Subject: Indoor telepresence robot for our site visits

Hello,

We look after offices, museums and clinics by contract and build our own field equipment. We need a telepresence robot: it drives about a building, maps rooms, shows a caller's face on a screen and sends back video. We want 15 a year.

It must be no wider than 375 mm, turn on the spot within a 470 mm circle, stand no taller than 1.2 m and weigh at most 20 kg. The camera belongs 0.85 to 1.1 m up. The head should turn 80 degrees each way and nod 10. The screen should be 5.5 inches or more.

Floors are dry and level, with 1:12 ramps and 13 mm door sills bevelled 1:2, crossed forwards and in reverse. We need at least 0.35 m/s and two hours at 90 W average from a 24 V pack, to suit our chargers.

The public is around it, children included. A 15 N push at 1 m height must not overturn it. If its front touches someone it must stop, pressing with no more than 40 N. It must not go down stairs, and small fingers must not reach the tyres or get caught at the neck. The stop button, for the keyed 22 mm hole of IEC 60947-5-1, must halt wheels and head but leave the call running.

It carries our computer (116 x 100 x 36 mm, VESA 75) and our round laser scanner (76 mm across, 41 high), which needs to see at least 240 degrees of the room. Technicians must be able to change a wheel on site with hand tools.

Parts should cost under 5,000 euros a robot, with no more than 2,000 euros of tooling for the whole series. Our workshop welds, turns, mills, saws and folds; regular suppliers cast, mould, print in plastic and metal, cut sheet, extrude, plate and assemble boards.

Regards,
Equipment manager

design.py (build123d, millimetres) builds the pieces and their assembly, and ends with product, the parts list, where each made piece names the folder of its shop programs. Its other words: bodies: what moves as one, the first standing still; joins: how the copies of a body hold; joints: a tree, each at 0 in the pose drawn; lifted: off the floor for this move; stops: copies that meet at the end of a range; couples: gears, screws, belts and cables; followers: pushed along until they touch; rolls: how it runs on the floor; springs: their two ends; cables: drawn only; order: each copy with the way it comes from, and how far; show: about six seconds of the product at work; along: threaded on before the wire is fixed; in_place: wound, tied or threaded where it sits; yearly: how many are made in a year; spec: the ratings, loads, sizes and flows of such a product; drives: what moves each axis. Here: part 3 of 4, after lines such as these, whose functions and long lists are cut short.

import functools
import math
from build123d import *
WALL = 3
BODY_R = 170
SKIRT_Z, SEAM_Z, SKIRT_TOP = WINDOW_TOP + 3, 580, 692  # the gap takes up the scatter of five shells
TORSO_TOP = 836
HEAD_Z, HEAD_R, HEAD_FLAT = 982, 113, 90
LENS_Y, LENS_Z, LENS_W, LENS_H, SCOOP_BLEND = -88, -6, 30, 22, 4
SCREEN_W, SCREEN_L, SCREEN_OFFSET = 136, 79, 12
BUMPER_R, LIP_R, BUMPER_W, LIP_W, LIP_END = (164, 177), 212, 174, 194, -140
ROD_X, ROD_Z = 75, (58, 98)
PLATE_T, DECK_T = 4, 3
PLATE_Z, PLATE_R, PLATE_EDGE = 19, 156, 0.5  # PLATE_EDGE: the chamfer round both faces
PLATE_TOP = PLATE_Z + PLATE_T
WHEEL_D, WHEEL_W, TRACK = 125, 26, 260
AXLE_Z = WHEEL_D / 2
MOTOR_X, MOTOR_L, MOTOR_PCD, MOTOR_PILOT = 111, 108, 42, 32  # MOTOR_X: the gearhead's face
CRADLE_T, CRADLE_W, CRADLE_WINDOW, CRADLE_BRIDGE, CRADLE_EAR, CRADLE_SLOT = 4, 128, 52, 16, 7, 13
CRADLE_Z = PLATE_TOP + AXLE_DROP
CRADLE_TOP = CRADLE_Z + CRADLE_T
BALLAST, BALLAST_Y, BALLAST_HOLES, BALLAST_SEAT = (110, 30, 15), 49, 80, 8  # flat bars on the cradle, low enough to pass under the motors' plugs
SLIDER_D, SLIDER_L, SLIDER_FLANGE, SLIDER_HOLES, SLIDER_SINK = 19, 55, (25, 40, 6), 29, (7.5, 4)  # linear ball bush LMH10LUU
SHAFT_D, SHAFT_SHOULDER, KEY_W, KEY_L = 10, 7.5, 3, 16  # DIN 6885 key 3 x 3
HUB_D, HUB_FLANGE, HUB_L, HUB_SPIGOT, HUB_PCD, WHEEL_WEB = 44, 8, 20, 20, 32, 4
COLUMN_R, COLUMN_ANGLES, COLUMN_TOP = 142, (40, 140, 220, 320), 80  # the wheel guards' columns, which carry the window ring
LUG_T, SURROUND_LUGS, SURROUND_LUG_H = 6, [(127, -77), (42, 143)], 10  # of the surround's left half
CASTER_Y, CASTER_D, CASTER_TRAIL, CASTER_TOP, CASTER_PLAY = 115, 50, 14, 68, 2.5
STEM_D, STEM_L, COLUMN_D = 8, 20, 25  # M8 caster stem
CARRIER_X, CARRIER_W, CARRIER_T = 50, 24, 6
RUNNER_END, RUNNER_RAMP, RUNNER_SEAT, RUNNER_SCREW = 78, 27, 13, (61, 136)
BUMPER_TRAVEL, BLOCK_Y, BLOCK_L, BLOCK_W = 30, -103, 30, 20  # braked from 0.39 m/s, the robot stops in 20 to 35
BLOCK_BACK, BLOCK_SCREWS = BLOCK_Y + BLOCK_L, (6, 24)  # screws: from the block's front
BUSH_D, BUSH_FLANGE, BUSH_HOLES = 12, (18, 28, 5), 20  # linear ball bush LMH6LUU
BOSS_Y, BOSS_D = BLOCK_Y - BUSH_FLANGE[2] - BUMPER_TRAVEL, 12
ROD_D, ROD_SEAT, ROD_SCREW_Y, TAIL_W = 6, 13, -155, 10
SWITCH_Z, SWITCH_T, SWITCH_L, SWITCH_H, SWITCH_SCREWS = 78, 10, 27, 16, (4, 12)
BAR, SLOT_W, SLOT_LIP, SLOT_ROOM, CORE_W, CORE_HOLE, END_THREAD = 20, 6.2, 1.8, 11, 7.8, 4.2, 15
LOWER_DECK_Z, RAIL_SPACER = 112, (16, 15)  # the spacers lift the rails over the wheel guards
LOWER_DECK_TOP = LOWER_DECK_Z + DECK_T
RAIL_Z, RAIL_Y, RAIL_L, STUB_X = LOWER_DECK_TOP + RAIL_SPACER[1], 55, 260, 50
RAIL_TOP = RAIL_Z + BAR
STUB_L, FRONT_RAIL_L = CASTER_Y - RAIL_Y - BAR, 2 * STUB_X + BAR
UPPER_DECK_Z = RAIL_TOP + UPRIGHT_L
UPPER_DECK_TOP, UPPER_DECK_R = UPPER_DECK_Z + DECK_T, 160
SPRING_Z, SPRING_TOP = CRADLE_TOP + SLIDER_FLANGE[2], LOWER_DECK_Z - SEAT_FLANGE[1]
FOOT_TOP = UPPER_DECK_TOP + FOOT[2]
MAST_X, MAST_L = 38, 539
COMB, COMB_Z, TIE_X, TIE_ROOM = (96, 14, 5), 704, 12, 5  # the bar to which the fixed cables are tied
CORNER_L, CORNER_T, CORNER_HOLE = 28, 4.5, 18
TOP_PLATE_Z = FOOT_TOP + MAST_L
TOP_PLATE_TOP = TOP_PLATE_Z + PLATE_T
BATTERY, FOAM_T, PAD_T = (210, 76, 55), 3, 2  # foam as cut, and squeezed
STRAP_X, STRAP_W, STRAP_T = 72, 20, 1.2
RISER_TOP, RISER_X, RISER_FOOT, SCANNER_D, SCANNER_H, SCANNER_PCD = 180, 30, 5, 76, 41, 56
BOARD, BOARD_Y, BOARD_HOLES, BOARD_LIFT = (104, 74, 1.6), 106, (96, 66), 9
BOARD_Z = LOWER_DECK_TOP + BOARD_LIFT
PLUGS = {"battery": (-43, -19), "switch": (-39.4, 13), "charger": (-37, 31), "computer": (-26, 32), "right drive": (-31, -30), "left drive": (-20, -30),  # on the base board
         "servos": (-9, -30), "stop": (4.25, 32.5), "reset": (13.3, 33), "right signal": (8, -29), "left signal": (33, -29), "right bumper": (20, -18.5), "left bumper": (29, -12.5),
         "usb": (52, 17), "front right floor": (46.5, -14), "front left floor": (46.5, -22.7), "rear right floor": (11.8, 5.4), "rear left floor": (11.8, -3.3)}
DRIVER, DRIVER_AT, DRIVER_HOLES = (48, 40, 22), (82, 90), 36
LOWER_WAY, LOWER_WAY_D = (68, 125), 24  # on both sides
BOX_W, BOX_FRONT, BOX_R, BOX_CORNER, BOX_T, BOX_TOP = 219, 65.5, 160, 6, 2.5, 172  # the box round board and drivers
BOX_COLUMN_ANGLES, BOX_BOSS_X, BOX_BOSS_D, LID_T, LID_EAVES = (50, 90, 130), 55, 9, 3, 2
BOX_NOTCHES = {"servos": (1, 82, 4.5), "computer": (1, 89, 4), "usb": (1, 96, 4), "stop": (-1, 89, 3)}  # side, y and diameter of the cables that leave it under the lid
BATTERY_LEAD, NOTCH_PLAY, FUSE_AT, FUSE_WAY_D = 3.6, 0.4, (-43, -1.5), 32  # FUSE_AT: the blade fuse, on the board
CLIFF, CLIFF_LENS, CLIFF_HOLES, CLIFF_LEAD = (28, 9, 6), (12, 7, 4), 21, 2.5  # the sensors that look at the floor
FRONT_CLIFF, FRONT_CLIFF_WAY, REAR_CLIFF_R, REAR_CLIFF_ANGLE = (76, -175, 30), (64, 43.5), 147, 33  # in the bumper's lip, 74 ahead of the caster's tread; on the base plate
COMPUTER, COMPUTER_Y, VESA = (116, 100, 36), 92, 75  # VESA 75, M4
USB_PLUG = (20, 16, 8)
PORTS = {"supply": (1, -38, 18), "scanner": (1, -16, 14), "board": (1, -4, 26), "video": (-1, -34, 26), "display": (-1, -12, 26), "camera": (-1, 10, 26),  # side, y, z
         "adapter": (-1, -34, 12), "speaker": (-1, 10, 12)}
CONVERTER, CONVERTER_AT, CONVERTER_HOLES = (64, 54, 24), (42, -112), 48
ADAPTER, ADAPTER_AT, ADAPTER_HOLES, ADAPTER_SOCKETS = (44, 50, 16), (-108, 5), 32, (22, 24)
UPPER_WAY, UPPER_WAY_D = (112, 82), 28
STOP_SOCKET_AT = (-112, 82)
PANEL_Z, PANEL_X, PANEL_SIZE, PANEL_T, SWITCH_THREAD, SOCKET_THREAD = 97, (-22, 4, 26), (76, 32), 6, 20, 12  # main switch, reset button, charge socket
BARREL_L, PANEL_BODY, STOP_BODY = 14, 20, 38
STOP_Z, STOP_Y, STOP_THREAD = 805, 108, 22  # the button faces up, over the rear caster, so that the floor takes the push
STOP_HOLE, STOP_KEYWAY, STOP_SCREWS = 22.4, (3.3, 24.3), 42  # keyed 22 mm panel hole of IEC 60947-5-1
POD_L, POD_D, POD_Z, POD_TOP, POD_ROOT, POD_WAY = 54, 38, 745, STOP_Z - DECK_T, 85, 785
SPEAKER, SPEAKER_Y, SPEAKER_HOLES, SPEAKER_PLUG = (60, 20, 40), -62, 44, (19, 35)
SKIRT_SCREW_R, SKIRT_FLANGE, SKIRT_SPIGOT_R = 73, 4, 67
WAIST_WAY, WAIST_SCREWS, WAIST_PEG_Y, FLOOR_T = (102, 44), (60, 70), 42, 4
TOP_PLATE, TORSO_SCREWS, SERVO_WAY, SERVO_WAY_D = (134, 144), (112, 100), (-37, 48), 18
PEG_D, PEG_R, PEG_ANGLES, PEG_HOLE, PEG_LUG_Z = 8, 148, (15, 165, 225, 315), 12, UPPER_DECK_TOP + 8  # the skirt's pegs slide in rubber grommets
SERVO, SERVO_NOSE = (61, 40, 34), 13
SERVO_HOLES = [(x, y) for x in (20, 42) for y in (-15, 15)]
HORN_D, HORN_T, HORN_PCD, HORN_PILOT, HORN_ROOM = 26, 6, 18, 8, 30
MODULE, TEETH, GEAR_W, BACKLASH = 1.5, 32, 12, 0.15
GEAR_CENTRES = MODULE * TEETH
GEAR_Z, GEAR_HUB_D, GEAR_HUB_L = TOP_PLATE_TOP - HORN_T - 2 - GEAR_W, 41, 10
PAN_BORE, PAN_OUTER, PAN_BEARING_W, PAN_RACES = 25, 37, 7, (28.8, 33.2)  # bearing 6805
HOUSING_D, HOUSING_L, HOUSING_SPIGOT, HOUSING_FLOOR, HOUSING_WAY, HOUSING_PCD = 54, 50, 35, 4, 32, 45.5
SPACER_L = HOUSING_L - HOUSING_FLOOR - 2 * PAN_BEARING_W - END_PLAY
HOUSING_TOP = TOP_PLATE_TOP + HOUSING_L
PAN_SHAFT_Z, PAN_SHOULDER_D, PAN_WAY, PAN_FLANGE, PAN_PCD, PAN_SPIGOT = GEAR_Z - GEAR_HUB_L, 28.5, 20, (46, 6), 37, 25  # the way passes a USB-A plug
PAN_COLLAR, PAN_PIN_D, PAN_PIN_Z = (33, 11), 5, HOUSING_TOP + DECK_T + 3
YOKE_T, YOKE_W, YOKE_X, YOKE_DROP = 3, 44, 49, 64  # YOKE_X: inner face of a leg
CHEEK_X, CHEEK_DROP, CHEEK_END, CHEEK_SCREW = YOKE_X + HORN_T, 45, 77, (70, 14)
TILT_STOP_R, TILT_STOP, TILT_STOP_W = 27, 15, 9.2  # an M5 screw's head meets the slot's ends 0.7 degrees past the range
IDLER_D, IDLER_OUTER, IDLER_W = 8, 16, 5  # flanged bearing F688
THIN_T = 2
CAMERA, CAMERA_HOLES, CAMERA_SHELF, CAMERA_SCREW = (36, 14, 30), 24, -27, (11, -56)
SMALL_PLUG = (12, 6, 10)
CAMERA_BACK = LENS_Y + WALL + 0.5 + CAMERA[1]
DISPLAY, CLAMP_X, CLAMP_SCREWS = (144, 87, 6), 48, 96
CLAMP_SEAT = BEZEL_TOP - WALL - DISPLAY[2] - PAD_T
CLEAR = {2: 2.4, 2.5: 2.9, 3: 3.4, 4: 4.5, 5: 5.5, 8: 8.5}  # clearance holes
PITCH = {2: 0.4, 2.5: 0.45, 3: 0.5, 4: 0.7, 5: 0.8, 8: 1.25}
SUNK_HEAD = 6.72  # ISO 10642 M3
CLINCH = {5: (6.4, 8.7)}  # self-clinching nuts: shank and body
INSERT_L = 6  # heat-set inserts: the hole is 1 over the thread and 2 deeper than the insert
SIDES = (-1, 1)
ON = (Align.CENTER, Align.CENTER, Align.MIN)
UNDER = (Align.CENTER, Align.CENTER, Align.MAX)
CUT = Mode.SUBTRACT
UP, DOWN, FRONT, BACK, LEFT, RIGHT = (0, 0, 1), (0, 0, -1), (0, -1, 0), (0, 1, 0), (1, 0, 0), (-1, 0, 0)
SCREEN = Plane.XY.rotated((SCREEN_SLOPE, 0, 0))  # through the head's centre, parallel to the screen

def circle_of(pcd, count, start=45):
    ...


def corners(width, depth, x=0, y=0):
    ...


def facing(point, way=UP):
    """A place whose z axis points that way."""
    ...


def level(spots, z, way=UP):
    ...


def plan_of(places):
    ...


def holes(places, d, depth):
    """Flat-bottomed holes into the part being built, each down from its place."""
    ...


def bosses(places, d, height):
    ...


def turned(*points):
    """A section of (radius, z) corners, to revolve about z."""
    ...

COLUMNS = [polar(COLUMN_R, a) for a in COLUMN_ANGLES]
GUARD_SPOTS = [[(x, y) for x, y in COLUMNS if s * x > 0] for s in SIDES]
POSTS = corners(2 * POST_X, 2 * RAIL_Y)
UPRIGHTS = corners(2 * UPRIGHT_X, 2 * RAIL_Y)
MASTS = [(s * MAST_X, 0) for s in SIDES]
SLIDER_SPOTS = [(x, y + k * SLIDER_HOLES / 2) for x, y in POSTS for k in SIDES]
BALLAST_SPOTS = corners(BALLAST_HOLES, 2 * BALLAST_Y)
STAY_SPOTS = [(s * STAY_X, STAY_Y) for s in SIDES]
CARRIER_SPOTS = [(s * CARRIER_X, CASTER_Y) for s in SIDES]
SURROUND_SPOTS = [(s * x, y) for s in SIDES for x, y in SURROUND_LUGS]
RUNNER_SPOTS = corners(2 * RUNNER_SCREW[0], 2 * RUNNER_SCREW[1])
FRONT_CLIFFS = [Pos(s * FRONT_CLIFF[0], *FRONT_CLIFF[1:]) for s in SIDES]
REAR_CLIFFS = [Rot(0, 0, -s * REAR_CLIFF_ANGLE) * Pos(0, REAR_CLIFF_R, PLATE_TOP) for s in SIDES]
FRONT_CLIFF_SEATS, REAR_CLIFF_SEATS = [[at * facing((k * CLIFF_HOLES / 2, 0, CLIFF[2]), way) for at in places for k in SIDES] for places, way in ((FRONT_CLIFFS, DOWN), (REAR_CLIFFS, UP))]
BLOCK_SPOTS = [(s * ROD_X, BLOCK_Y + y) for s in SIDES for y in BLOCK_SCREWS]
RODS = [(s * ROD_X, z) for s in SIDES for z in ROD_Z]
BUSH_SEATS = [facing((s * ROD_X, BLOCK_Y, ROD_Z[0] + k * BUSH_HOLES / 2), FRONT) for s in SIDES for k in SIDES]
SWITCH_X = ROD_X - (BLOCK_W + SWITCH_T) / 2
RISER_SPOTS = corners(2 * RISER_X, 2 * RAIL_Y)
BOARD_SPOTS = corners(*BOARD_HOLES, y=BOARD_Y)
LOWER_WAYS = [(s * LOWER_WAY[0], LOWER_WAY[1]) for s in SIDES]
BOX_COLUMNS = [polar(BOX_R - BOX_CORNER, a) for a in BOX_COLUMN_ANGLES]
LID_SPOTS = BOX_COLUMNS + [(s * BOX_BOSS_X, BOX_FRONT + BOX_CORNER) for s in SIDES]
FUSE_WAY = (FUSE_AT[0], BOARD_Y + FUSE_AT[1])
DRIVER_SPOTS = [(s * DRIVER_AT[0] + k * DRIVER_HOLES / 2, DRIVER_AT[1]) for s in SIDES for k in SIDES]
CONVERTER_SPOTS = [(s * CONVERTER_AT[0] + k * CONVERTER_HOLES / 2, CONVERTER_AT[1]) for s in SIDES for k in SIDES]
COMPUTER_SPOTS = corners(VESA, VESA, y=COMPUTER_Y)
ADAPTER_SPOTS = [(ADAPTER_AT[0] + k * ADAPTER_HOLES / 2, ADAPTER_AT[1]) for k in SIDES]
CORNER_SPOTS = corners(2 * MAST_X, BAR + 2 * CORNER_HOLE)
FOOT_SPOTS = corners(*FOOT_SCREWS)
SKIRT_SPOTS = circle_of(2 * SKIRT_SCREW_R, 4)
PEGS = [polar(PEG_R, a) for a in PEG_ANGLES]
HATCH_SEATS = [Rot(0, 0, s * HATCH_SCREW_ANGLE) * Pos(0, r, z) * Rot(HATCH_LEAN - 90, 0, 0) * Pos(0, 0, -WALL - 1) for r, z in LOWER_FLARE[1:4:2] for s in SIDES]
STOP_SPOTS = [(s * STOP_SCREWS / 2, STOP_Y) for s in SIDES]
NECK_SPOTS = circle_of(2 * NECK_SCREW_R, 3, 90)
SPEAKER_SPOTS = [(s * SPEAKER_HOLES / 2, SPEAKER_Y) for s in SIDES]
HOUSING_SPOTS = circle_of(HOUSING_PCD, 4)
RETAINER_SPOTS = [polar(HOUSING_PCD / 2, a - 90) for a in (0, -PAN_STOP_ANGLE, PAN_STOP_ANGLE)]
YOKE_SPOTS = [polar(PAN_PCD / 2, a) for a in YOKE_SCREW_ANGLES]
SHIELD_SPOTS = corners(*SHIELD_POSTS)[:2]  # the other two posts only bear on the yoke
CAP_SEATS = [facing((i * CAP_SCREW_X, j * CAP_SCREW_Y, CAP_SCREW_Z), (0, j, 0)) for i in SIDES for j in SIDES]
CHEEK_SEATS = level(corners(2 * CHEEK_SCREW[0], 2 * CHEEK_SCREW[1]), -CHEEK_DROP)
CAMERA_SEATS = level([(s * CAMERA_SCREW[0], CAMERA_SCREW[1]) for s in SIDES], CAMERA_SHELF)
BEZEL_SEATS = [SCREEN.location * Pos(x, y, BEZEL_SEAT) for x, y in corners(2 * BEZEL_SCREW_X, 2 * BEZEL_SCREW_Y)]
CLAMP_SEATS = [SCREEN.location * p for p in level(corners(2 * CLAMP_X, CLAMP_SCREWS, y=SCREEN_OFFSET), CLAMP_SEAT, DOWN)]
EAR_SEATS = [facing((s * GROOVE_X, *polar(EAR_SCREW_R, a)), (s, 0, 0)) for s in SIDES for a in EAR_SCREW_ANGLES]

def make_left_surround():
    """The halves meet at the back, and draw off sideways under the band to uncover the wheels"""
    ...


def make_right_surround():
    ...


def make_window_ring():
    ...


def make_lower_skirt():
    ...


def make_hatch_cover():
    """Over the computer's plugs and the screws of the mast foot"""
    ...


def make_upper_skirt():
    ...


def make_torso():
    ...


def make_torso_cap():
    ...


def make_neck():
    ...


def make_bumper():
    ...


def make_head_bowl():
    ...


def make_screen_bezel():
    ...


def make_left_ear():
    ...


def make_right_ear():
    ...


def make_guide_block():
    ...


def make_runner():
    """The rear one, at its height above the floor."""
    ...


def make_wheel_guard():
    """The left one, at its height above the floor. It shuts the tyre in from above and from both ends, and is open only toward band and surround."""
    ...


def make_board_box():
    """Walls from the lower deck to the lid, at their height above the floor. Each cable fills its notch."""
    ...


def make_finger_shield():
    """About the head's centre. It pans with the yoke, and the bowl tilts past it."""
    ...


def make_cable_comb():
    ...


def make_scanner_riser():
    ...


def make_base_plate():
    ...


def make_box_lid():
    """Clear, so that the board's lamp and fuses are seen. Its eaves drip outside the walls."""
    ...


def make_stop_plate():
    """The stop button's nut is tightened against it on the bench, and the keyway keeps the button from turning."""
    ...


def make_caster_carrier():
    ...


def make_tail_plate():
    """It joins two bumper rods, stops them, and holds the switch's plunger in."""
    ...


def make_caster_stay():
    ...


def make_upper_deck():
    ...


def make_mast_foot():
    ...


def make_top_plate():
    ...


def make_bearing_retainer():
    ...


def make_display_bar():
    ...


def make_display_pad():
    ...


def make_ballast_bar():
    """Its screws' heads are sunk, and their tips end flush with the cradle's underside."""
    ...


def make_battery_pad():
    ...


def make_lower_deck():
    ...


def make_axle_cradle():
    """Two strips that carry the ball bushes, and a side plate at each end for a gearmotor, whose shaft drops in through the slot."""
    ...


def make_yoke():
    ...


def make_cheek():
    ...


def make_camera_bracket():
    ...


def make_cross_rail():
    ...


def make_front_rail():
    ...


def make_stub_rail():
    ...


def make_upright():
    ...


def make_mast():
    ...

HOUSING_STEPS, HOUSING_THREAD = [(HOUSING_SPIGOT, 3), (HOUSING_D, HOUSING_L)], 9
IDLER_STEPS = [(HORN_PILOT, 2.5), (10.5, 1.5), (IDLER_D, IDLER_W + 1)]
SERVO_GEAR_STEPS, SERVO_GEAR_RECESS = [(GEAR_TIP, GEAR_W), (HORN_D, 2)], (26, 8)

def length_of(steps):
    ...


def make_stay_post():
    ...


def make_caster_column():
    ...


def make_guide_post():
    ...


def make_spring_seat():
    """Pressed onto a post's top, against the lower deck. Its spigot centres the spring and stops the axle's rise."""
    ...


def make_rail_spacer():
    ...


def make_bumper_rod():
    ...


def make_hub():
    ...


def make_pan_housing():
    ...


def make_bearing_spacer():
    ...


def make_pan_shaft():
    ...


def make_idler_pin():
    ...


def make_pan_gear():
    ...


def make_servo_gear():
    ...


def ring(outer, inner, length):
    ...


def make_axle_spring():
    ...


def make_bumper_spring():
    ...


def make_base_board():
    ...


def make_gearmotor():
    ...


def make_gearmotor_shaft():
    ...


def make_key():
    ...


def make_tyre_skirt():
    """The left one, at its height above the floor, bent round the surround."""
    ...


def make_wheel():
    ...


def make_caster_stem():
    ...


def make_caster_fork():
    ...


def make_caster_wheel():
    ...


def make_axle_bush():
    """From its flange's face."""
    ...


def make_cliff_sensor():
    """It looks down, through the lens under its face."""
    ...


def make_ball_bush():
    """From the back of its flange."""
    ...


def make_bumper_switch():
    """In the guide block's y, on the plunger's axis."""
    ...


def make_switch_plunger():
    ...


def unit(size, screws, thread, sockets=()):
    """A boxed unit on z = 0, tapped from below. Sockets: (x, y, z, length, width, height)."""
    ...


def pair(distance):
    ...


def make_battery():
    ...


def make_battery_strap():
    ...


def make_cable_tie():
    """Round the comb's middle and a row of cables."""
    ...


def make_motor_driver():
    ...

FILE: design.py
def make_converter():
    return unit(CONVERTER, pair(CONVERTER_HOLES), 4, [(x, 0, CONVERTER[2] + 2, 10, 26, 4) for x in (-18, 18)])


def make_computer():
    """With the plugs in its ports."""
    return unit(COMPUTER, corners(VESA, VESA), 4, [(s * (COMPUTER[0] + USB_PLUG[0]) / 2, y, z, *USB_PLUG) for s, y, z in PORTS.values()])


def make_servo_adapter():
    return unit(ADAPTER, pair(ADAPTER_HOLES), 3, [(x, y, ADAPTER[2] + 2, 12, 7, 4) for x, y in corners(*ADAPTER_SOCKETS)])


def make_loudspeaker():
    with BuildPart() as p:
        add(unit(SPEAKER, pair(SPEAKER_HOLES), 3, [(-SPEAKER_PLUG[0], (SPEAKER[1] + SMALL_PLUG[2]) / 2, SPEAKER_PLUG[1], SMALL_PLUG[0], SMALL_PLUG[2], SMALL_PLUG[1])]))
        with Locations(facing((0, -SPEAKER[1] / 2, SPEAKER[2] / 2), FRONT)):
            Cone(6, 16, 4, align=UNDER, mode=CUT)
    return p.part


def make_laser_scanner():
    r = SCANNER_D / 2
    with BuildPart() as p:
        revolve(turned((0, 0), (r, 0), (r, 18), (r - 3, 20), (r - 3, SCANNER_H - 4), (r - 7, SCANNER_H), (0, SCANNER_H)), Axis.Z)
        holes(level(circle_of(SCANNER_PCD, 4), 0, DOWN), 3, 8)
        with Locations(facing((r - 1, 0, 8), LEFT)):
            Box(*SMALL_PLUG, align=ON)
    return p.part


def make_servo():
    with BuildPart() as p:
        with BuildSketch():
            with Locations((SERVO[0] / 2 - SERVO_NOSE, 0)):
                RectangleRounded(*SERVO[:2], 4)
        extrude(amount=-SERVO[2])
        with Locations((-SERVO_NOSE - 1, 0, -20)):  # two bus sockets
            Box(2, 22, 8)
        holes(level([(0, 0)], 0), 10.1, 6)
        holes(level(SERVO_HOLES, 0), 3, 8)
    return p.part


def make_servo_horn():
    with BuildPart() as p:
        revolve(turned((0, -5.9), (5, -5.9), (5, 0.5), (HORN_D / 2, 0.5), (HORN_D / 2, HORN_T), (HORN_PILOT / 2, HORN_T), (HORN_PILOT / 2, HORN_T + 2), (0, HORN_T + 2)), Axis.Z)
        holes(level(circle_of(HORN_PCD, 4), HORN_T), 2.5, HORN_T - 0.5)
    return p.part


def make_camera():
    """From the middle of its back; it looks along z."""
    with BuildPart() as p:
        with BuildSketch():
            RectangleRounded(CAMERA[0], CAMERA[2], 3)
        extrude(amount=CAMERA[1])
        bosses(level([(0, 0)], CAMERA[1] + 3), 14, 3)
        holes(level([(0, 0)], CAMERA[1] + 3), 9, 1)
        holes(level(pair(CAMERA_HOLES), 0, DOWN), 2, 6)
        Box(*SMALL_PLUG, align=UNDER)
    return p.part


def make_display():
    return unit(DISPLAY, [], 0, [(0, 0, -4, 64, 50, 8)])


def panel_part(thread, head, body):
    """A threaded barrel under a head of (radius, z) corners; the panel's face is z = 0."""
    with BuildPart() as p:
        revolve(turned((0, -body), (thread / 2 - 1, -body), (thread / 2 - 1, -BARREL_L), (thread / 2, -BARREL_L), (thread / 2, 0), *head), Axis.Z)
    return p.part


def make_main_switch():
    return panel_part(SWITCH_THREAD, [(12, 0), (11.5, 2), (8, 2), (7, 5), (0, 5)], PANEL_BODY)


def make_reset_button():
    return panel_part(SOCKET_THREAD, [(7.5, 0), (7, 2), (4.5, 2), (4.5, 4), (0, 4)], PANEL_BODY)


def make_panel_socket():
    return panel_part(SOCKET_THREAD, [(7.5, 0), (7.5, 2), (6, 2), (6, 6), (4.5, 6), (4.5, 1), (0, 1)], PANEL_BODY)


def make_stop_button():
    with BuildPart() as p:
        add(panel_part(STOP_THREAD, [(14.5, 0), (14.5, 4), (8, 6), (8, 11), (15, 11), (15, 16), (11, 20), (0, 21)], STOP_BODY))
        Box(STOP_KEYWAY[0] - 0.3, STOP_KEYWAY[1] - STOP_HOLE / 2 - 0.3, DECK_T - 0.5, align=(Align.CENTER, Align.MIN, Align.MAX))  # its key
    return p.part


def nut(thread, flats, height):
    with BuildPart() as p:
        with BuildSketch():
            RegularPolygon(flats / 2, 6, major_radius=False)
            Circle(thread / 2, mode=CUT)
        extrude(amount=height)
    return p.part


def lock_nut(thread, flats, hexagon, height):
    """ISO 7040."""
    with BuildPart() as p:
        add(nut(thread, flats, hexagon))
        revolve(turned((thread / 2, hexagon), (0.475 * flats, hexagon), (0.4 * flats, height), (thread / 2, height)), Axis.Z)
    return p.part


def make_pan_bearing_outer_ring():
    """With its cage and shields."""
    race, shield, width = PAN_RACES[1] / 2, PAN_RACES[0] / 2 + 0.05, PAN_BEARING_W
    with BuildPart() as p:
        revolve(turned((race, 0), (PAN_OUTER / 2, 0), (PAN_OUTER / 2, width), (race, width), (race, width - 0.3), (shield, width - 0.3), (shield, 0.3), (race, 0.3)), Axis.Z)
    return p.part


def rubber_grommet(hole, t):
    """Pushed in from above, past its tapered lip."""
    r, lip = hole / 2, hole / 2 + 2.5
    with BuildPart() as p:
        revolve(turned((r - 2, -2), (r - 0.5, -2), (r + 1, 0), (r, 0), (r, t), (lip, t), (lip, t + 2), (r - 2, t + 2)), Axis.Z)
    return p.part


def make_fuse_plug():
    with BuildPart() as p:
        add(rubber_grommet(FUSE_WAY_D, LID_T))
        bosses(level([(0, 0)], LID_T + 2), FUSE_WAY_D, 2)
    return p.part


def make_corner_bracket():
    """In the corner between the floor z = 0 and the wall y = 0."""
    with BuildPart() as p:
        with BuildSketch(Plane.YZ):
            Polygon((0, 0), (CORNER_L, 0), (CORNER_L, CORNER_T), (CORNER_T, CORNER_L), (0, CORNER_L), align=None)
        extrude(amount=BAR / 2, both=True)
        with Locations((0, CORNER_T, CORNER_T)):
            Box(BAR - 5, CORNER_L, CORNER_L, align=(Align.CENTER, Align.MIN, Align.MIN), mode=CUT)
        holes([facing((0, CORNER_HOLE, CORNER_T)), facing((0, CORNER_T, CORNER_HOLE), BACK)], CLEAR[5], CORNER_T)
    return p.part


def make_slot_nut():
    """Under the lips of a slot that runs along x; z = 0 is the bar's face."""
    with BuildPart() as p:
        with BuildSketch(Plane.YZ):
            half = [(2.9, -0.6), (2.9, -SLOT_LIP), (5, -SLOT_LIP), (5, -3.4), (2.7, -5.7)]
            Polygon(*reversed(half), *[(-y, z) for y, z in half], align=None)
        extrude(amount=8, both=True)
        holes(level([(0, 0)], 0), 5, 6)
        with Locations((5.5, 0, (CORE_W - BAR) / 2 + 1.5)):  # the sprung ball that holds it where it is put
            Sphere(1.5)
    return p.part


def make_idler_outer_ring():
    with BuildPart() as p:
        revolve(turned((6.7, 0), (9, 0), (9, 1), (IDLER_OUTER / 2, 1), (IDLER_OUTER / 2, IDLER_W), (6.7, IDLER_W), (6.7, IDLER_W - 0.3),
                       (5.35, IDLER_W - 0.3), (5.35, 0.3), (6.7, 0.3)), Axis.Z)
    return p.part


@functools.cache
def screw(kind, d, length):
    """ISO 4762 cap, ISO 7380 button and flanged, ISO 10642 countersunk, ISO 4026 set and pan-head tapping screws."""
    r, tip = d / 2, 0.12 * d
    head, top = {
        "cap": ([(r, 0), (0.75 * d + 0.5, 0), (0.75 * d + 0.5, 0.9 * d), (0.65 * d + 0.5, d)], d),
        "button": ([(r, 0), (0.95 * d, 0), (0.95 * d, 0.08 * d), (0.86 * d, 0.22 * d), (0.38 * d, 0.55 * d)], 0.55 * d),
        "flanged": ([(r, 0), (1.18 * d, 0), (1.18 * d, 0.2 * d), (0.85 * d, 0.2 * d), (0.38 * d, 0.55 * d)], 0.55 * d),
        "sunk": ([(r, r - SUNK_HEAD / 2), (SUNK_HEAD / 2, 0)], 0),
        "set": ([(r, 0)], 0),
        "tapping": ([(r, 0), (0.95 * d, 0), (0.95 * d, 0.48 * d), (0.62 * d, 0.83 * d)], 0.83 * d)}[kind]
    with BuildPart() as p:
        revolve(turned((0, -length), (r - tip, -length), (r, tip - length), *head, (0, top)), Axis.Z)
        with BuildSketch(Plane.XY.offset(top)):
            RegularPolygon((0.4 if kind == "cap" else 0.28) * d, 6, major_radius=False)
        extrude(amount=-0.4 * d, mode=CUT)
    return p.part


@functools.cache
def insert(thread):
    with BuildPart() as p:
        Cylinder((thread + 1) / 2, INSERT_L, align=UNDER)
        Cylinder(thread / 2, INSERT_L, align=UNDER, mode=CUT)
    return p.part


def clinch_nut(thread):
    r, (shank, body) = thread / 2, [d / 2 for d in CLINCH[thread]]
    with BuildPart() as p:
        revolve(turned((r, -0.9), (shank, -0.9), (shank, 0), (body, 0), (body, 2), (r, 2)), Axis.Z)
    return p.part


def dowel(d, length):
    with BuildPart() as p:
        Cylinder(d / 2, length, align=ON)
        chamfer(p.edges().filter_by(GeomType.CIRCLE), 0.1 * d)
    return p.part


# ================================================================ Places. Of a pair, the first is on the robot's right (-x)
HOME = Location()
HEAD = Pos(0, 0, HEAD_Z)
AXLES = [Location(Plane((s * MOTOR_X, 0, AXLE_Z), x_dir=BACK, z_dir=(s, 0, 0))) for s in SIDES]
HALF_TURNS = [Rot(0, 0, 180), HOME]  # front and rear, or right and left
TAILS = [Location(Plane((s * ROD_X, BLOCK_BACK, SWITCH_Z), x_dir=(0, 0, -s), z_dir=BACK)) for s in SIDES]
WHEEL_FACE = SHAFT_SHOULDER + HUB_FLANGE + WHEEL_WEB
CASTERS = [Pos(0, k * CASTER_Y, 0) for k in SIDES]  # front, rear
PAN_SERVO = Location(Plane((0, GEAR_CENTRES, TOP_PLATE_TOP), x_dir=LEFT, z_dir=DOWN))
TILT_SERVO = Location(Plane((YOKE_X, 0, HEAD_Z), x_dir=DOWN, z_dir=LEFT))
HALF_TOOTH = Rot(0, 0, 180 / TEETH)
CAMERA_PLACE = Location(Plane((0, CAMERA_BACK, HEAD_Z + LENS_Z), x_dir=LEFT, z_dir=FRONT))
DISPLAY_PLACE = HEAD * SCREEN.location * Pos(0, SCREEN_OFFSET, CLAMP_SEAT + PAD_T)
PANEL = [facing((x, BODY_R - 1, PANEL_Z), BACK) for x in PANEL_X]
STOP_PLACE, STOP_SOCKET = Pos(0, STOP_Y, STOP_Z), Pos(*STOP_SOCKET_AT, UPPER_DECK_TOP)
PAN_BEARINGS = [Pos(0, 0, TOP_PLATE_TOP + HOUSING_FLOOR + k * (PAN_BEARING_W + SPACER_L)) for k in (0, 1)]
IDLER = facing((-YOKE_X - YOKE_T - 1, 0, HEAD_Z), LEFT)
MAST_FACES = [Location(Plane((s * MAST_X, k * BAR / 2, FOOT_TOP + CORNER_HOLE), x_dir=UP, z_dir=(0, k, 0))) for s in SIDES for k in SIDES]
COMB_FACES = [Location(Plane((s * MAST_X, BAR / 2, COMB_Z), x_dir=UP, z_dir=BACK)) for s in SIDES]
COMB_PLACE = Location(Plane((0, BAR / 2, COMB_Z), x_dir=LEFT, z_dir=BACK))
TILT_STOP_PLACE = facing((-YOKE_X - YOKE_T, 0, HEAD_Z - TILT_STOP_R), RIGHT)
# Where screws cross the rails
STUB_SEATS = [facing((s * STUB_X, y, RAIL_Z + BAR / 2), way) for y, way in ((BAR / 2 - RAIL_Y, BACK), (-CASTER_Y - BAR / 2, FRONT)) for s in SIDES]
UPRIGHT_SEATS, FRAME_SEATS = level(UPRIGHTS, RAIL_Z, DOWN), level(POSTS, RAIL_TOP)


def along_x(y, length):
    return Location(Plane((-length / 2, y, RAIL_Z + BAR / 2), x_dir=BACK, z_dir=LEFT))


def lifted(places, height):
    return [place * Pos(0, 0, height) for place in places]


def in_head(places):
    return [HEAD * place for place in places]


if __name__ == "__main__":
    once = functools.cache(lambda make, *sizes: make(*sizes))
    assembly = Compound(children=[
        Pos(0, 0, PLATE_Z) * make_base_plate(),  # Base plate-1
        *[at * once(make_runner) for at in HALF_TURNS],  # Runner
        *[at * screw("button", 4, 10) for at in level(RUNNER_SPOTS, RUNNER_SEAT, DOWN)],  # Runner screw
        Pos(0, 0, CRADLE_Z) * make_axle_cradle(),  # Axle cradle-1
        *[at * once(make_axle_bush) for at in level(POSTS, CRADLE_TOP)],  # Axle bush
        *[at * screw("cap", 4, 6) for at in level(SLIDER_SPOTS, SPRING_Z - SLIDER_SINK[1])],  # Cradle screw
        *[Pos(0, s * BALLAST_Y, CRADLE_TOP) * once(make_ballast_bar) for s in SIDES],  # Ballast bar
        *[at * screw("cap", 4, 12) for at in level(BALLAST_SPOTS, CRADLE_TOP + BALLAST_SEAT)],  # Ballast screw
        *[at * once(make_gearmotor) for at in AXLES],  # Gearmotor
        *[at * once(make_gearmotor_shaft) for at in AXLES],  # Gearmotor shaft
        *[at * Pos(x, y, CRADLE_T) * screw("button", 4, 10) for at in AXLES for x, y in circle_of(MOTOR_PCD, 4)],  # Motor screw
        *[at * once(make_key) for at in AXLES],  # Key
        *[at * once(make_hub) for at in lifted(AXLES, SHAFT_SHOULDER)],  # Hub
        *[at * once(make_wheel) for at in lifted(AXLES, TRACK / 2 - MOTOR_X)],  # Wheel

        *[at * Pos(x, y, WHEEL_FACE) * screw("button", 4, 12) for at in AXLES for x, y in circle_of(HUB_PCD, 4)],  # Wheel screw
        *[at * once(ring, 16, 4.3, 1.5) for at in lifted(AXLES, SHAFT_SHOULDER + HUB_L) + [facing((-CHEEK_X - YOKE_T, 0, HEAD_Z), RIGHT)]],  # End washer
        *[at * screw("button", 4, 10) for at in lifted(AXLES, SHAFT_SHOULDER + HUB_L + 1.5) + [facing((-CHEEK_X - YOKE_T - 1.5, 0, HEAD_Z), RIGHT)]],  # End screw
        *[at * once(make_guide_post) for at in level(POSTS, PLATE_TOP)],  # Guide post
        *[at * once(make_spring_seat) for at in level(POSTS, LOWER_DECK_Z, DOWN)],  # Spring seat
        *[at * once(make_axle_spring) for at in level(POSTS, SPRING_Z)],  # Axle spring
        *[at * screw("button", 5, 16) for at in level(POSTS, PLATE_Z, DOWN)],  # Post screw
        *[at * once(make_caster_stem) for at in CASTERS],  # Caster stem
        *[at * once(make_caster_fork) for at in CASTERS],  # Caster fork
        *[at * facing((0, CASTER_TRAIL, CASTER_D / 2), LEFT) * once(make_caster_wheel) for at in CASTERS],  # Caster wheel
        Pos(0, 0, CASTER_TOP) * make_caster_stay(),  # Caster stay-1
        *[at * once(make_stay_post) for at in level(STAY_SPOTS + CARRIER_SPOTS, PLATE_TOP)],  # Stay post
        *[at * screw("button", 5, 16) for at in level(STAY_SPOTS, CASTER_TOP + DECK_T) + level(STAY_SPOTS, PLATE_Z, DOWN)],  # Stay screw
        Pos(0, -CASTER_Y, CASTER_TOP + DECK_T) * make_caster_column(),  # Caster column-1
        Pos(0, -CASTER_Y, RAIL_TOP) * screw("flanged", 5, 30),  # Column screw-1
        Pos(0, CASTER_Y, CASTER_TOP) * make_caster_carrier(),  # Caster carrier-1
        Pos(0, CASTER_Y, CASTER_TOP + CARRIER_T) * lock_nut(STEM_D, 13, 6.8, 9.2),  # Stem nut-1
        *[at * screw("button", 5, 16) for at in level(CARRIER_SPOTS, CASTER_TOP + CARRIER_T) + level(CARRIER_SPOTS, PLATE_Z, DOWN)],  # Carrier screw
        *[Pos(s * ROD_X, BLOCK_Y, PLATE_TOP) * once(make_guide_block) for s in SIDES],  # Guide block
        *[at * insert(4) for at in level(BLOCK_SPOTS, PLATE_TOP, DOWN)],  # Block insert
        *[at * screw("button", 4, 10) for at in level(BLOCK_SPOTS, PLATE_Z, DOWN)],  # Block screw
        *[at * insert(3) for at in BUSH_SEATS],  # Bush insert
        *[Location(Plane((s * ROD_X, BLOCK_Y, ROD_Z[0]), x_dir=UP, z_dir=FRONT)) * once(make_ball_bush) for s in SIDES],  # Ball bush
        *[at * screw("button", 3, 10) for at in lifted(BUSH_SEATS, BUSH_FLANGE[2])],  # Bush screw
        *[Pos(s * SWITCH_X, BLOCK_Y, SWITCH_Z) * once(make_bumper_switch) for s in SIDES],  # Bumper switch
        *[Pos(s * SWITCH_X, BLOCK_Y, SWITCH_Z) * once(make_switch_plunger) for s in SIDES],  # Switch plunger
        *[facing((s * (SWITCH_X - SWITCH_T / 2), BLOCK_Y + y, SWITCH_Z), (-s, 0, 0)) * screw("tapping", 2.9, 19) for s in SIDES for y in SWITCH_SCREWS],  # Switch screw
        *[facing((x, BLOCK_BACK, z), FRONT) * once(make_bumper_rod) for x, z in RODS],  # Bumper rod
        *[at * once(make_tail_plate) for at in TAILS],  # Tail plate
        *[facing((x, BLOCK_BACK + DECK_T, z), BACK) * screw("button", 3, 10) for x, z in RODS],  # Tail screw
        *[facing((s * ROD_X, BOSS_Y, ROD_Z[1]), BACK) * once(make_bumper_spring) for s in SIDES],  # Bumper spring
        HOME * make_bumper(),  # Bumper-1
        *[facing((x, ROD_SCREW_Y, z), FRONT) * screw("cap", 3, 12) for x, z in RODS],  # Rod screw
        *[at * once(make_cliff_sensor) for at in FRONT_CLIFFS + REAR_CLIFFS],  # Cliff sensor
        *[at * insert(3) for at in FRONT_CLIFF_SEATS],  # Lip insert
        *[at * screw("button", 3, 12) for at in lifted(FRONT_CLIFF_SEATS, CLIFF[2])],  # Front sensor screw
        *[at * screw("button", 3, 10) for at in REAR_CLIFF_SEATS],  # Rear sensor screw
        *[at * once(make_wheel_guard) for at in HALF_TURNS],  # Wheel guard
        *[at * insert(4) for side in GUARD_SPOTS for at in level(side, PLATE_TOP, DOWN) + level(side, COLUMN_TOP)],  # Guard insert
        *[at * screw("button", 4, 16) for at in level(COLUMNS, RUNNER_SEAT, DOWN)],  # Guard screw
        HOME * make_right_surround(),  # Right surround-1
        HOME * make_left_surround(),  # Left surround-1
        *[at * once(make_tyre_skirt) for at in HALF_TURNS],  # Tyre skirt
        *[at * insert(4) for at in level(SURROUND_SPOTS, PLATE_TOP, DOWN)],  # Surround insert
        *[at * screw("button", 4, 10) for at in level(SURROUND_SPOTS, PLATE_Z, DOWN)],  # Surround screw
        HOME * make_window_ring(),  # Window ring-1
        *[at * screw("button", 4, 12) for at in level(COLUMNS, COLUMN_TOP + LUG_T)],  # Ring screw
        PANEL[0] * make_main_switch(),  # Main switch-1
        PANEL[0] * Pos(0, 0, -PANEL_T - 3) * nut(SWITCH_THREAD, 24, 3),  # Switch nut-1
        PANEL[1] * make_reset_button(),  # Reset button-1
        PANEL[2] * once(make_panel_socket),  # Charge socket-1
        *[at * once(nut, SOCKET_THREAD, 15, 3) for at in lifted(PANEL[1:], -PANEL_T - 3) + lifted([STOP_SOCKET], -DECK_T - 3)],  # Socket nut
        Pos(0, 0, LOWER_DECK_Z) * make_lower_deck(),  # Lower deck-1
        *[at * once(rubber_grommet, LOWER_WAY_D, DECK_T) for at in level(LOWER_WAYS, LOWER_DECK_Z)],  # Lower grommet
        Pos(0, 0, LOWER_DECK_TOP) * make_battery_pad(),  # Battery pad-1
        Pos(0, 0, LOWER_DECK_TOP + PAD_T) * make_battery(),  # Battery-1
        *[Pos(s * STRAP_X, 0, (LOWER_DECK_Z + LOWER_DECK_TOP + PAD_T + BATTERY[2]) / 2) * once(make_battery_strap) for s in SIDES],  # Battery strap
        *[at * once(ring, 4.2, 3, DECK_T + BOARD_LIFT) for at in level(BOARD_SPOTS, LOWER_DECK_Z)],  # Standoff
        Pos(0, BOARD_Y, BOARD_Z) * make_base_board(),  # Base board-1
        *[at * screw("button", 3, 8) for at in level(BOARD_SPOTS, BOARD_Z + BOARD[2])],  # Board screw
        *[Pos(s * DRIVER_AT[0], DRIVER_AT[1], LOWER_DECK_TOP) * once(make_motor_driver) for s in SIDES],  # Motor driver
        *[at * screw("button", 3, 8) for at in level(DRIVER_SPOTS, LOWER_DECK_Z, DOWN)],  # Driver screw
        HOME * make_board_box(),  # Board box-1
        *[at * insert(3) for at in level(BOX_COLUMNS, LOWER_DECK_TOP, DOWN) + level(LID_SPOTS, BOX_TOP)],  # Box insert
        *[at * screw("button", 3, 8) for at in level(BOX_COLUMNS, LOWER_DECK_Z, DOWN)],  # Box screw
        Pos(0, 0, BOX_TOP) * make_box_lid(),  # Box lid-1
        Pos(*FUSE_WAY, BOX_TOP) * make_fuse_plug(),  # Fuse plug-1
        *[at * screw("button", 3, 8) for at in level(LID_SPOTS, BOX_TOP + LID_T)],  # Lid screw
        *[at * once(make_rail_spacer) for at in level(POSTS, LOWER_DECK_TOP)],  # Rail spacer
        *[along_x(k * RAIL_Y, RAIL_L) * once(make_cross_rail) for k in SIDES],  # Cross rail
        *[facing((s * STUB_X, -RAIL_Y - BAR / 2, RAIL_Z + BAR / 2), FRONT) * once(make_stub_rail) for s in SIDES],  # Stub rail
        along_x(-CASTER_Y, FRONT_RAIL_L) * make_front_rail(),  # Front rail-1
        *[at * screw("flanged", 5, 30) for at in STUB_SEATS],  # Stub screw
        *[Pos(x, y, RAIL_TOP) * once(make_upright) for x, y in UPRIGHTS],  # Upright
        *[at * screw("flanged", 5, 30) for at in UPRIGHT_SEATS],  # Upright screw
        *[at * screw("flanged", 5, 50) for at in FRAME_SEATS],  # Frame screw
        *[at * once(make_slot_nut) for at in [Pos(x, y, RAIL_TOP) for x, y in RISER_SPOTS] + MAST_FACES + COMB_FACES],  # Slot nut
        Pos(0, 0, RAIL_TOP) * make_scanner_riser(),  # Scanner riser-1
        *[at * screw("button", 5, 10) for at in level(RISER_SPOTS, RAIL_TOP + RISER_FOOT)],  # Riser screw
        Pos(0, 0, RISER_TOP) * make_laser_scanner(),  # Laser scanner-1
        *[at * screw("button", 3, 10) for at in level(circle_of(SCANNER_PCD, 4), RISER_TOP - 4, DOWN)],  # Scanner screw
        Pos(0, 0, UPPER_DECK_Z) * make_upper_deck(),  # Upper deck-1
        *[at * screw("button", 5, 16) for at in level(UPRIGHTS, UPPER_DECK_TOP)],  # Deck screw
        Pos(*UPPER_WAY, UPPER_DECK_Z) * rubber_grommet(UPPER_WAY_D, DECK_T),  # Upper grommet-1
        *[at * once(rubber_grommet, PEG_HOLE, DECK_T) for at in level(PEGS, UPPER_DECK_Z)],  # Peg grommet
        STOP_SOCKET * once(make_panel_socket),  # Stop socket-1
        Pos(0, COMPUTER_Y, UPPER_DECK_TOP) * make_computer(),  # Computer-1
        Pos(-CONVERTER_AT[0], CONVERTER_AT[1], UPPER_DECK_TOP) * once(make_converter),  # Servo converter-1
        Pos(*CONVERTER_AT, UPPER_DECK_TOP) * once(make_converter),  # Computer converter-1
        *[at * screw("button", 4, 8) for at in level(COMPUTER_SPOTS + CONVERTER_SPOTS, UPPER_DECK_Z, DOWN)],  # Unit screw
        Pos(*ADAPTER_AT, UPPER_DECK_TOP) * make_servo_adapter(),  # Servo adapter-1
        *[at * screw("button", 3, 8) for at in level(ADAPTER_SPOTS, UPPER_DECK_Z, DOWN)],  # Adapter screw
        Pos(0, 0, UPPER_DECK_TOP) * make_mast_foot(),  # Mast foot-1
        *[at * once(clinch_nut, 5) for at in level(FOOT_SPOTS, UPPER_DECK_Z, DOWN)],  # Foot nut
        *[at * screw("button", 5, 12) for at in level(FOOT_SPOTS, FOOT_TOP)],  # Foot screw
        *[Pos(x, y, FOOT_TOP) * once(make_mast) for x, y in MASTS],  # Mast
        *[at * screw("button", 5, 16) for at in level(MASTS, UPPER_DECK_TOP, DOWN) + level(MASTS, TOP_PLATE_TOP)],  # Mast screw
        *[Pos(s * MAST_X, k * BAR / 2, FOOT_TOP) * Rot(0, 0, 90 - 90 * k) * once(make_corner_bracket) for s in SIDES for k in SIDES],  # Corner bracket
        *[at * screw("button", 5, 10) for at in lifted(MAST_FACES, CORNER_T)],  # Corner screw
        *[at * screw("button", 5, 10) for at in level(CORNER_SPOTS, FOOT_TOP + CORNER_T)],  # Corner bolt
        COMB_PLACE * make_cable_comb(),  # Cable comb-1
        *[at * screw("button", 5, 10) for at in lifted(COMB_FACES, COMB[2])],  # Comb screw
        COMB_PLACE * make_cable_tie(),  # Cable tie-1
        HOME * make_lower_skirt(),  # Lower skirt-1
        *[at * insert(3) for at in HATCH_SEATS],  # Hatch insert
        HOME * make_hatch_cover(),  # Hatch cover-1
        *[at * screw("button", 3, 8) for at in lifted(HATCH_SEATS, WALL)],  # Hatch screw
        HOME * make_upper_skirt(),  # Upper skirt-1
        *[at * insert(3) for at in level(SKIRT_SPOTS, SEAM_Z, DOWN)],  # Seam insert
        *[at * screw("button", 3, 10) for at in level(SKIRT_SPOTS, SEAM_Z - SKIRT_FLANGE, DOWN)],  # Seam screw
        *[at * insert(4) for at in level(corners(*WAIST_SCREWS), SKIRT_TOP)],  # Waist insert
        *[at * screw("button", 4, 10) for at in level(corners(*WAIST_SCREWS), SKIRT_TOP + FLOOR_T)],  # Waist screw
        HOME * make_torso(),  # Torso-1
        *[at * insert(4) for at in level(corners(*TORSO_SCREWS), TOP_PLATE_Z)],  # Torso insert
        *[at * screw("button", 4, 10) for at in level(corners(*TORSO_SCREWS), TOP_PLATE_TOP)],  # Torso screw
        STOP_PLACE * make_stop_button(),  # Stop button-1
        STOP_PLACE * Pos(0, 0, -DECK_T) * make_stop_plate(),  # Stop plate-1
        STOP_PLACE * Pos(0, 0, -DECK_T - 3) * nut(STOP_THREAD, 26, 3),  # Button nut-1
        *[at * insert(3) for at in level(STOP_SPOTS, POD_TOP)],  # Pod insert
        *[at * screw("button", 3, 8) for at in level(STOP_SPOTS, STOP_Z)],  # Pod screw
        HOME * make_torso_cap(),  # Torso cap-1
        *[at * insert(3) for at in CAP_SEATS],  # Lug insert
        *[at * screw("button", 3, 12) for at in lifted(CAP_SEATS, 6)],  # Torso cap screw
        HOME * make_neck(),  # Neck-1
        *[at * insert(3) for at in level(NECK_SPOTS, TORSO_TOP, DOWN)],  # Neck insert
        *[at * screw("button", 3, 8) for at in level(NECK_SPOTS, TORSO_TOP - WALL, DOWN)],  # Neck screw
        Pos(0, 0, TOP_PLATE_Z) * make_top_plate(),  # Top plate-1
        Pos(*SERVO_WAY, TOP_PLATE_Z) * rubber_grommet(SERVO_WAY_D, PLATE_T),  # Top grommet-1
        Pos(0, SPEAKER_Y, TOP_PLATE_Z) * Rot(0, 180, 0) * make_loudspeaker(),  # Loudspeaker-1
        *[at * screw("button", 3, 10) for at in level(SPEAKER_SPOTS, TOP_PLATE_TOP)],  # Speaker screw
        Pos(0, 0, TOP_PLATE_TOP - HOUSING_STEPS[0][1]) * make_pan_housing(),  # Pan housing-1
        *[at * screw("button", 3, 10) for at in level(HOUSING_SPOTS, TOP_PLATE_Z, DOWN)],  # Housing screw
        *[at * once(make_pan_bearing_outer_ring) for at in PAN_BEARINGS],  # Pan bearing outer ring
        *[at * once(ring, PAN_RACES[0], PAN_BORE, PAN_BEARING_W) for at in PAN_BEARINGS],  # Pan bearing inner ring
        PAN_BEARINGS[0] * Pos(0, 0, PAN_BEARING_W) * make_bearing_spacer(),  # Bearing spacer-1
        Pos(0, 0, HOUSING_TOP) * make_bearing_retainer(),  # Bearing retainer-1
        Pos(*RETAINER_SPOTS[0], HOUSING_TOP + DECK_T) * screw("sunk", 3, 10),  # Retainer screw-1
        *[at * screw("cap", 4, 10) for at in level(RETAINER_SPOTS[1:], HOUSING_TOP + DECK_T)],  # Pan stop screw
        Pos(0, 0, PAN_SHAFT_Z) * make_pan_shaft(),  # Pan shaft-1
        facing((0, -PAN_WAY / 2 - 0.5, PAN_PIN_Z), FRONT) * dowel(PAN_PIN_D, 16),  # Pan stop pin-1
        Pos(0, 0, PAN_SHAFT_Z) * make_pan_gear(),  # Pan gear-1
        facing((0, -GEAR_HUB_D / 2, PAN_SHAFT_Z + GEAR_HUB_L / 2), FRONT) * screw("set", 4, 10),  # Gear pin screw-1
        facing((GEAR_HUB_D / 2, 0, PAN_SHAFT_Z + GEAR_HUB_L / 2), LEFT) * screw("set", 4, 8),  # Gear set screw-1
        *[at * once(make_servo) for at in (PAN_SERVO, TILT_SERVO)],  # Servo
        *[at * once(make_servo_horn) for at in (PAN_SERVO * HALF_TOOTH, TILT_SERVO)],  # Servo horn
        *[at * Pos(x, y, t) * screw("button", 3, 10) for at, t in ((PAN_SERVO, PLATE_T), (TILT_SERVO, YOKE_T)) for x, y in SERVO_HOLES],  # Servo screw
        PAN_SERVO * HALF_TOOTH * Pos(0, 0, HORN_T + length_of(SERVO_GEAR_STEPS)) * Rot(180, 0, 0) * make_servo_gear(),  # Servo gear-1
        *[PAN_SERVO * HALF_TOOTH * Pos(x, y, HORN_T + length_of(SERVO_GEAR_STEPS) - SERVO_GEAR_RECESS[1]) * screw("cap", 2.5, 10) for x, y in circle_of(HORN_PCD, 4)],  # Gear screw
        Pos(0, 0, HEAD_Z - YOKE_DROP) * make_yoke(),  # Yoke-1
        *[at * screw("button", 3, 8) for at in level(YOKE_SPOTS, HEAD_Z - YOKE_DROP + YOKE_T)],  # Yoke screw
        HEAD * make_finger_shield(),  # Finger shield-1
        *[at * insert(3) for at in level(SHIELD_SPOTS, HEAD_Z - YOKE_DROP)],  # Shield insert
        *[at * screw("button", 3, 8) for at in level(SHIELD_SPOTS, HEAD_Z - YOKE_DROP + YOKE_T)],  # Shield screw
        IDLER * make_idler_outer_ring(),  # Idler bearing outer ring-1
        IDLER * ring(10.6, IDLER_D, IDLER_W),  # Idler bearing inner ring-1
        facing((-CHEEK_X - IDLER_STEPS[0][1], 0, HEAD_Z), LEFT) * make_idler_pin(),  # Idler pin-1
        TILT_STOP_PLACE * screw("cap", 5, 10),  # Tilt stop screw-1
        TILT_STOP_PLACE * facing((0, 0, -YOKE_T), DOWN) * lock_nut(5, 8, 4.7, 6.2),  # Tilt stop nut-1
        *[Pos(s * (CHEEK_X + YOKE_T), 0, HEAD_Z - CHEEK_DROP) * Rot(0, 0, 90 + 90 * s) * once(make_cheek) for s in SIDES],  # Cheek
        *[TILT_SERVO * Pos(x, y, HORN_T + YOKE_T) * screw("cap", 2.5, 8) for x, y in circle_of(HORN_PCD, 4)],  # Horn screw
        HEAD * make_head_bowl(),  # Head bowl-1
        *[at * insert(3) for at in in_head(CHEEK_SEATS + CAMERA_SEATS + BEZEL_SEATS + EAR_SEATS)],  # Bowl insert
        *[at * screw("button", 3, 8) for at in in_head(lifted(CHEEK_SEATS, YOKE_T))],  # Cheek screw
        CAMERA_PLACE * make_camera(),  # Camera-1
        Pos(0, CAMERA_BACK + THIN_T, HEAD_Z + CAMERA_SHELF) * Rot(0, 0, -90) * make_camera_bracket(),  # Camera bracket-1
        *[CAMERA_PLACE * at * screw("cap", 2, 6) for at in level(pair(CAMERA_HOLES), -THIN_T, DOWN)],  # Camera screw
        *[at * screw("button", 3, 8) for at in in_head(lifted(CAMERA_SEATS, THIN_T))],  # Shelf screw
        HEAD * make_screen_bezel(),  # Screen bezel-1
        *[at * insert(3) for at in in_head(CLAMP_SEATS)],  # Bezel insert
        DISPLAY_PLACE * make_display(),  # Display-1
        *[DISPLAY_PLACE * Pos(s * CLAMP_X, 0, -PAD_T) * once(make_display_pad) for s in SIDES],  # Display pad
        *[DISPLAY_PLACE * Pos(s * CLAMP_X, 0, -PAD_T - THIN_T) * once(make_display_bar) for s in SIDES],  # Display bar
        *[at * screw("button", 3, 8) for at in in_head(lifted(CLAMP_SEATS, THIN_T))],  # Bar screw
        *[at * screw("cap", 3, 16) for at in in_head(lifted(BEZEL_SEATS, 9))],  # Bezel screw
        HEAD * make_right_ear(),  # Right ear-1
        HEAD * make_left_ear(),  # Left ear-1
        *[at * screw("button", 3, 10) for at in in_head(lifted(EAR_SEATS, 4))],  # Ear screw
    ])


# ================================================================ The product
def made(name, material, finish, **more):
    return {name: {"folder": name.lower().replace(" ", "_"), "material": material, "finish": finish, **more}}


def bought(what, *names, **more):
    return {name: {"bought": what, **more} for name in names}


def female(d, spots, start, end, pitch=None):
    return [{"male": False, "d": d, "pitch": pitch or PITCH[d], "from": [x, y, start], "to": [x, y, end]} for x, y in spots]


def male(d, start, end, pitch):
    return [{"male": True, "d": d, "pitch": pitch, "from": [0, 0, start], "to": [0, 0, end]}]


def copies(name, first, last=None):
    """copies(name, n): the first n. copies(name, a, b): those from a to b."""
    return [f"{name}-{k}" for k in (range(first, last + 1) if last else range(1, first + 1))]


def put(names, way=None, travel=30):
    return {"put": [names] if isinstance(names, str) else names, **({"from": list(way), "travel": travel} if way else {})}


def group(name, *steps):
    return {"group": name, "steps": list(steps)}


def cable(d, *route, finish="black rubber"):
    """Along straight runs whose corners are bent at a little over three diameters. A body's name holds for the points that follow it."""
    points, body = [], "frame"
    for item in route:
        if isinstance(item, str):
            body = item
        else:
            points.append((body, Vector(item)))
    ways = [(b[1] - a[1]).normalized() for a, b in zip(points, points[1:])]
    stations = [(*points[0], ways[0])]
    for (body, corner), come, go in zip(points[1:], ways, ways[1:]):
        lead = 3.3 * d * math.tan(math.radians(come.get_angle(go)) / 2)
        stations += [(body, corner - come * lead, come), (body, corner + go * lead, go)] if lead > 0.5 else [(body, corner, go)]
    stations.append((*points[-1], ways[-1]))
    return {"d": d, "finish": finish, "through": [[body, [round(v, 2) for v in at], [round(v, 3) for v in way]] for body, at, way in stations]}


def plug(name, height, dx=0, dy=0):
    """Up from a plug of the base board."""
    x, y = PLUGS[name][0] + dx, BOARD_Y + PLUGS[name][1] + dy
    return (x, y, BOARD_Z + BOARD[2] + 1), (x, y, height)


def driver_socket(s, outer, y, height):
    """Down into a socket on a motor driver."""
    x = s * (DRIVER_AT[0] + (14 if outer else -14))
    return (x, DRIVER_AT[1] + y, height), (x, DRIVER_AT[1] + y, LOWER_DECK_TOP + DRIVER[2] + 4)


def converter_socket(s, outer, height):
    """Down into a converter: its outer socket is the output."""
    x = s * (CONVERTER_AT[0] + (18 if outer else -18))
    return (x, CONVERTER_AT[1], height), (x, CONVERTER_AT[1], UPPER_DECK_TOP + CONVERTER[2] + 4)


def adapter_socket(k, height):
    """Down into the servo adapter."""
    x, y = corners(*ADAPTER_SOCKETS, *ADAPTER_AT)[k]
    return (x, y, height), (x, y, UPPER_DECK_TOP + ADAPTER[2] + 4)


def grommet(way, dx, dy, low, high):
    return (way[0] + dx, way[1] + dy, low), (way[0] + dx, way[1] + dy, high)


def lower_way(s, dx, dy, low, high):
    """Up through a grommet of the lower deck; dx counts outward."""
    return grommet(LOWER_WAYS[s > 0], s * dx, dy, low, high)


def under_lid(d):
    return BOX_TOP - NOTCH_PLAY - d / 2


def notch(name, inside, outside, top):
    """Out of the board's box, and up."""
    s, y, d = BOX_NOTCHES[name]
    return (s * inside, y, under_lid(d)), (s * outside, y, under_lid(d)), (s * outside, y, top)


def front_cliff_lead(s, height):
    """From the sensor, through the bumper's wall, in a loop that takes the stroke, and back under the lower deck."""
    (x, y, z), way = FRONT_CLIFF, FRONT_CLIFF_WAY[0]
    lip = FRONT_CLIFF_WAY[1] + 1
    return ("bumper", (s * x, y, z + CLIFF[2]), (s * x, y, lip), (s * way, y + 16, lip), (s * way, LIP_END - 2, lip), (s * (way - 6), LIP_END + 2, 70),
            "frame", (s * (SWITCH_X - 8), BLOCK_Y - 14, height))


def rear_cliff_lead(s, height):
    x, y = plan_of(REAR_CLIFFS)[s > 0]
    return (x, y, PLATE_TOP + CLIFF[2]), (x, y, height)


def switch_lead(s, height):
    """Up from a bumper switch."""
    return (s * SWITCH_X, BLOCK_Y + SWITCH_SCREWS[1], SWITCH_Z + SWITCH_H / 2), (s * SWITCH_X, BLOCK_Y + SWITCH_SCREWS[1], height)


def panel_back(k, y, dx=0):
    """Forward from a part in the rear panel."""
    return (PANEL_X[k] + dx, BODY_R - 1 - PANEL_BODY, PANEL_Z), (PANEL_X[k] + dx, y, PANEL_Z)


def port(name, x, height=None):
    """Sideways from a plug of the computer, and then up or down."""
    s, y, z = PORTS[name]
    start = (s * (COMPUTER[0] / 2 + USB_PLUG[0]), COMPUTER_Y + y, UPPER_DECK_TOP + z)
    return [start, (x, *start[1:])] + ([(x, start[1], height)] if height else [])

def through_neck(i, j, bottom, top):
    x, y = 3.5 * i, 3.5 * j
    return (x, y, bottom), (x, y, 600), "pan", (x, y, PAN_SHAFT_Z), (x, y, HEAD_Z - YOKE_DROP + YOKE_T), (x, y, top)


def display_socket(x, y):
    return [tuple((DISPLAY_PLACE * Pos(x, y, z)).position) for z in (-30, -8)]


def drive_steps(k, way):
    return [{"put": [f"Gearmotor-{k}", f"Gearmotor shaft-{k}"], "path": [[-3 * v for v in way], [0, 0, 80]]},
            put(copies("Motor screw", 4 * k - 3, 4 * k), way), put(f"Key-{k}", BACK, 10), put(f"Hub-{k}", way)]


def wheel_steps(k, way):
    return [put(f"Wheel-{k}", way, 60), put(copies("Wheel screw", 4 * k - 3, 4 * k), way, 40), put(f"End washer-{k}", way), put(f"End screw-{k}", way, 40)]


def surround_steps(k, way):
    side, two = ("Right", "Left")[k - 1], lambda name: copies(name, 2 * k - 1, 2 * k)
    return [group(f"{side.lower()} surround", put(f"{side} surround-1"), put(f"Tyre skirt-{k}", way, 20), put(two("Surround insert"), DOWN, 10)),
            put(f"@{side.lower()} surround", way, 170), put(two("Surround screw"), DOWN, 25)]


def guard_steps(k):
    return [group(f"guard {k}", put(f"Wheel guard-{k}"), put(copies("Guard insert", 4 * k - 3, 4 * k - 2), DOWN, 10), put(copies("Guard insert", 4 * k - 1, 4 * k), UP, 10)),
            put(f"@guard {k}", UP, 130)]


def block_steps(k, inward):
    side, two = ("right", "left")[k - 1], lambda name: copies(name, 2 * k - 1, 2 * k)
    return [group(f"{side} guide", put(f"Guide block-{k}"), put(two("Block insert"), DOWN, 10), put(two("Bush insert"), FRONT, 10), put(f"Ball bush-{k}", FRONT, 40),
                  put(two("Bush screw"), FRONT), put([f"Bumper switch-{k}", f"Switch plunger-{k}"], inward), put(two("Switch screw"), inward),
                  group(f"{side} rods", put(f"Tail plate-{k}"), put(two("Bumper rod"), FRONT), put(two("Tail screw"), BACK)),
                  put(f"@{side} rods", BACK, 90), put(f"Bumper spring-{k}", FRONT, 80)),
            put(f"@{side} guide", UP, 90), put(two("Block screw"), DOWN, 15)]


def hatch_steps(name):
    return [put(f"{name}-{k}", Plane(seat).z_dir, 15) for k, seat in enumerate(HATCH_SEATS, 1)]


def caster(k):
    return [f"Caster {part}-{k}" for part in ("stem", "fork", "wheel")]


def wheel_body(k):
    return [f"{name}-{k}" for name in ("Gearmotor shaft", "Key", "Hub", "Wheel", "End washer", "End screw")] + copies("Wheel screw", 4 * k - 3, 4 * k)


def pressed(host, name, first, last=None):
    return [[copy, host, "press"] for copy in copies(name, first, last)]
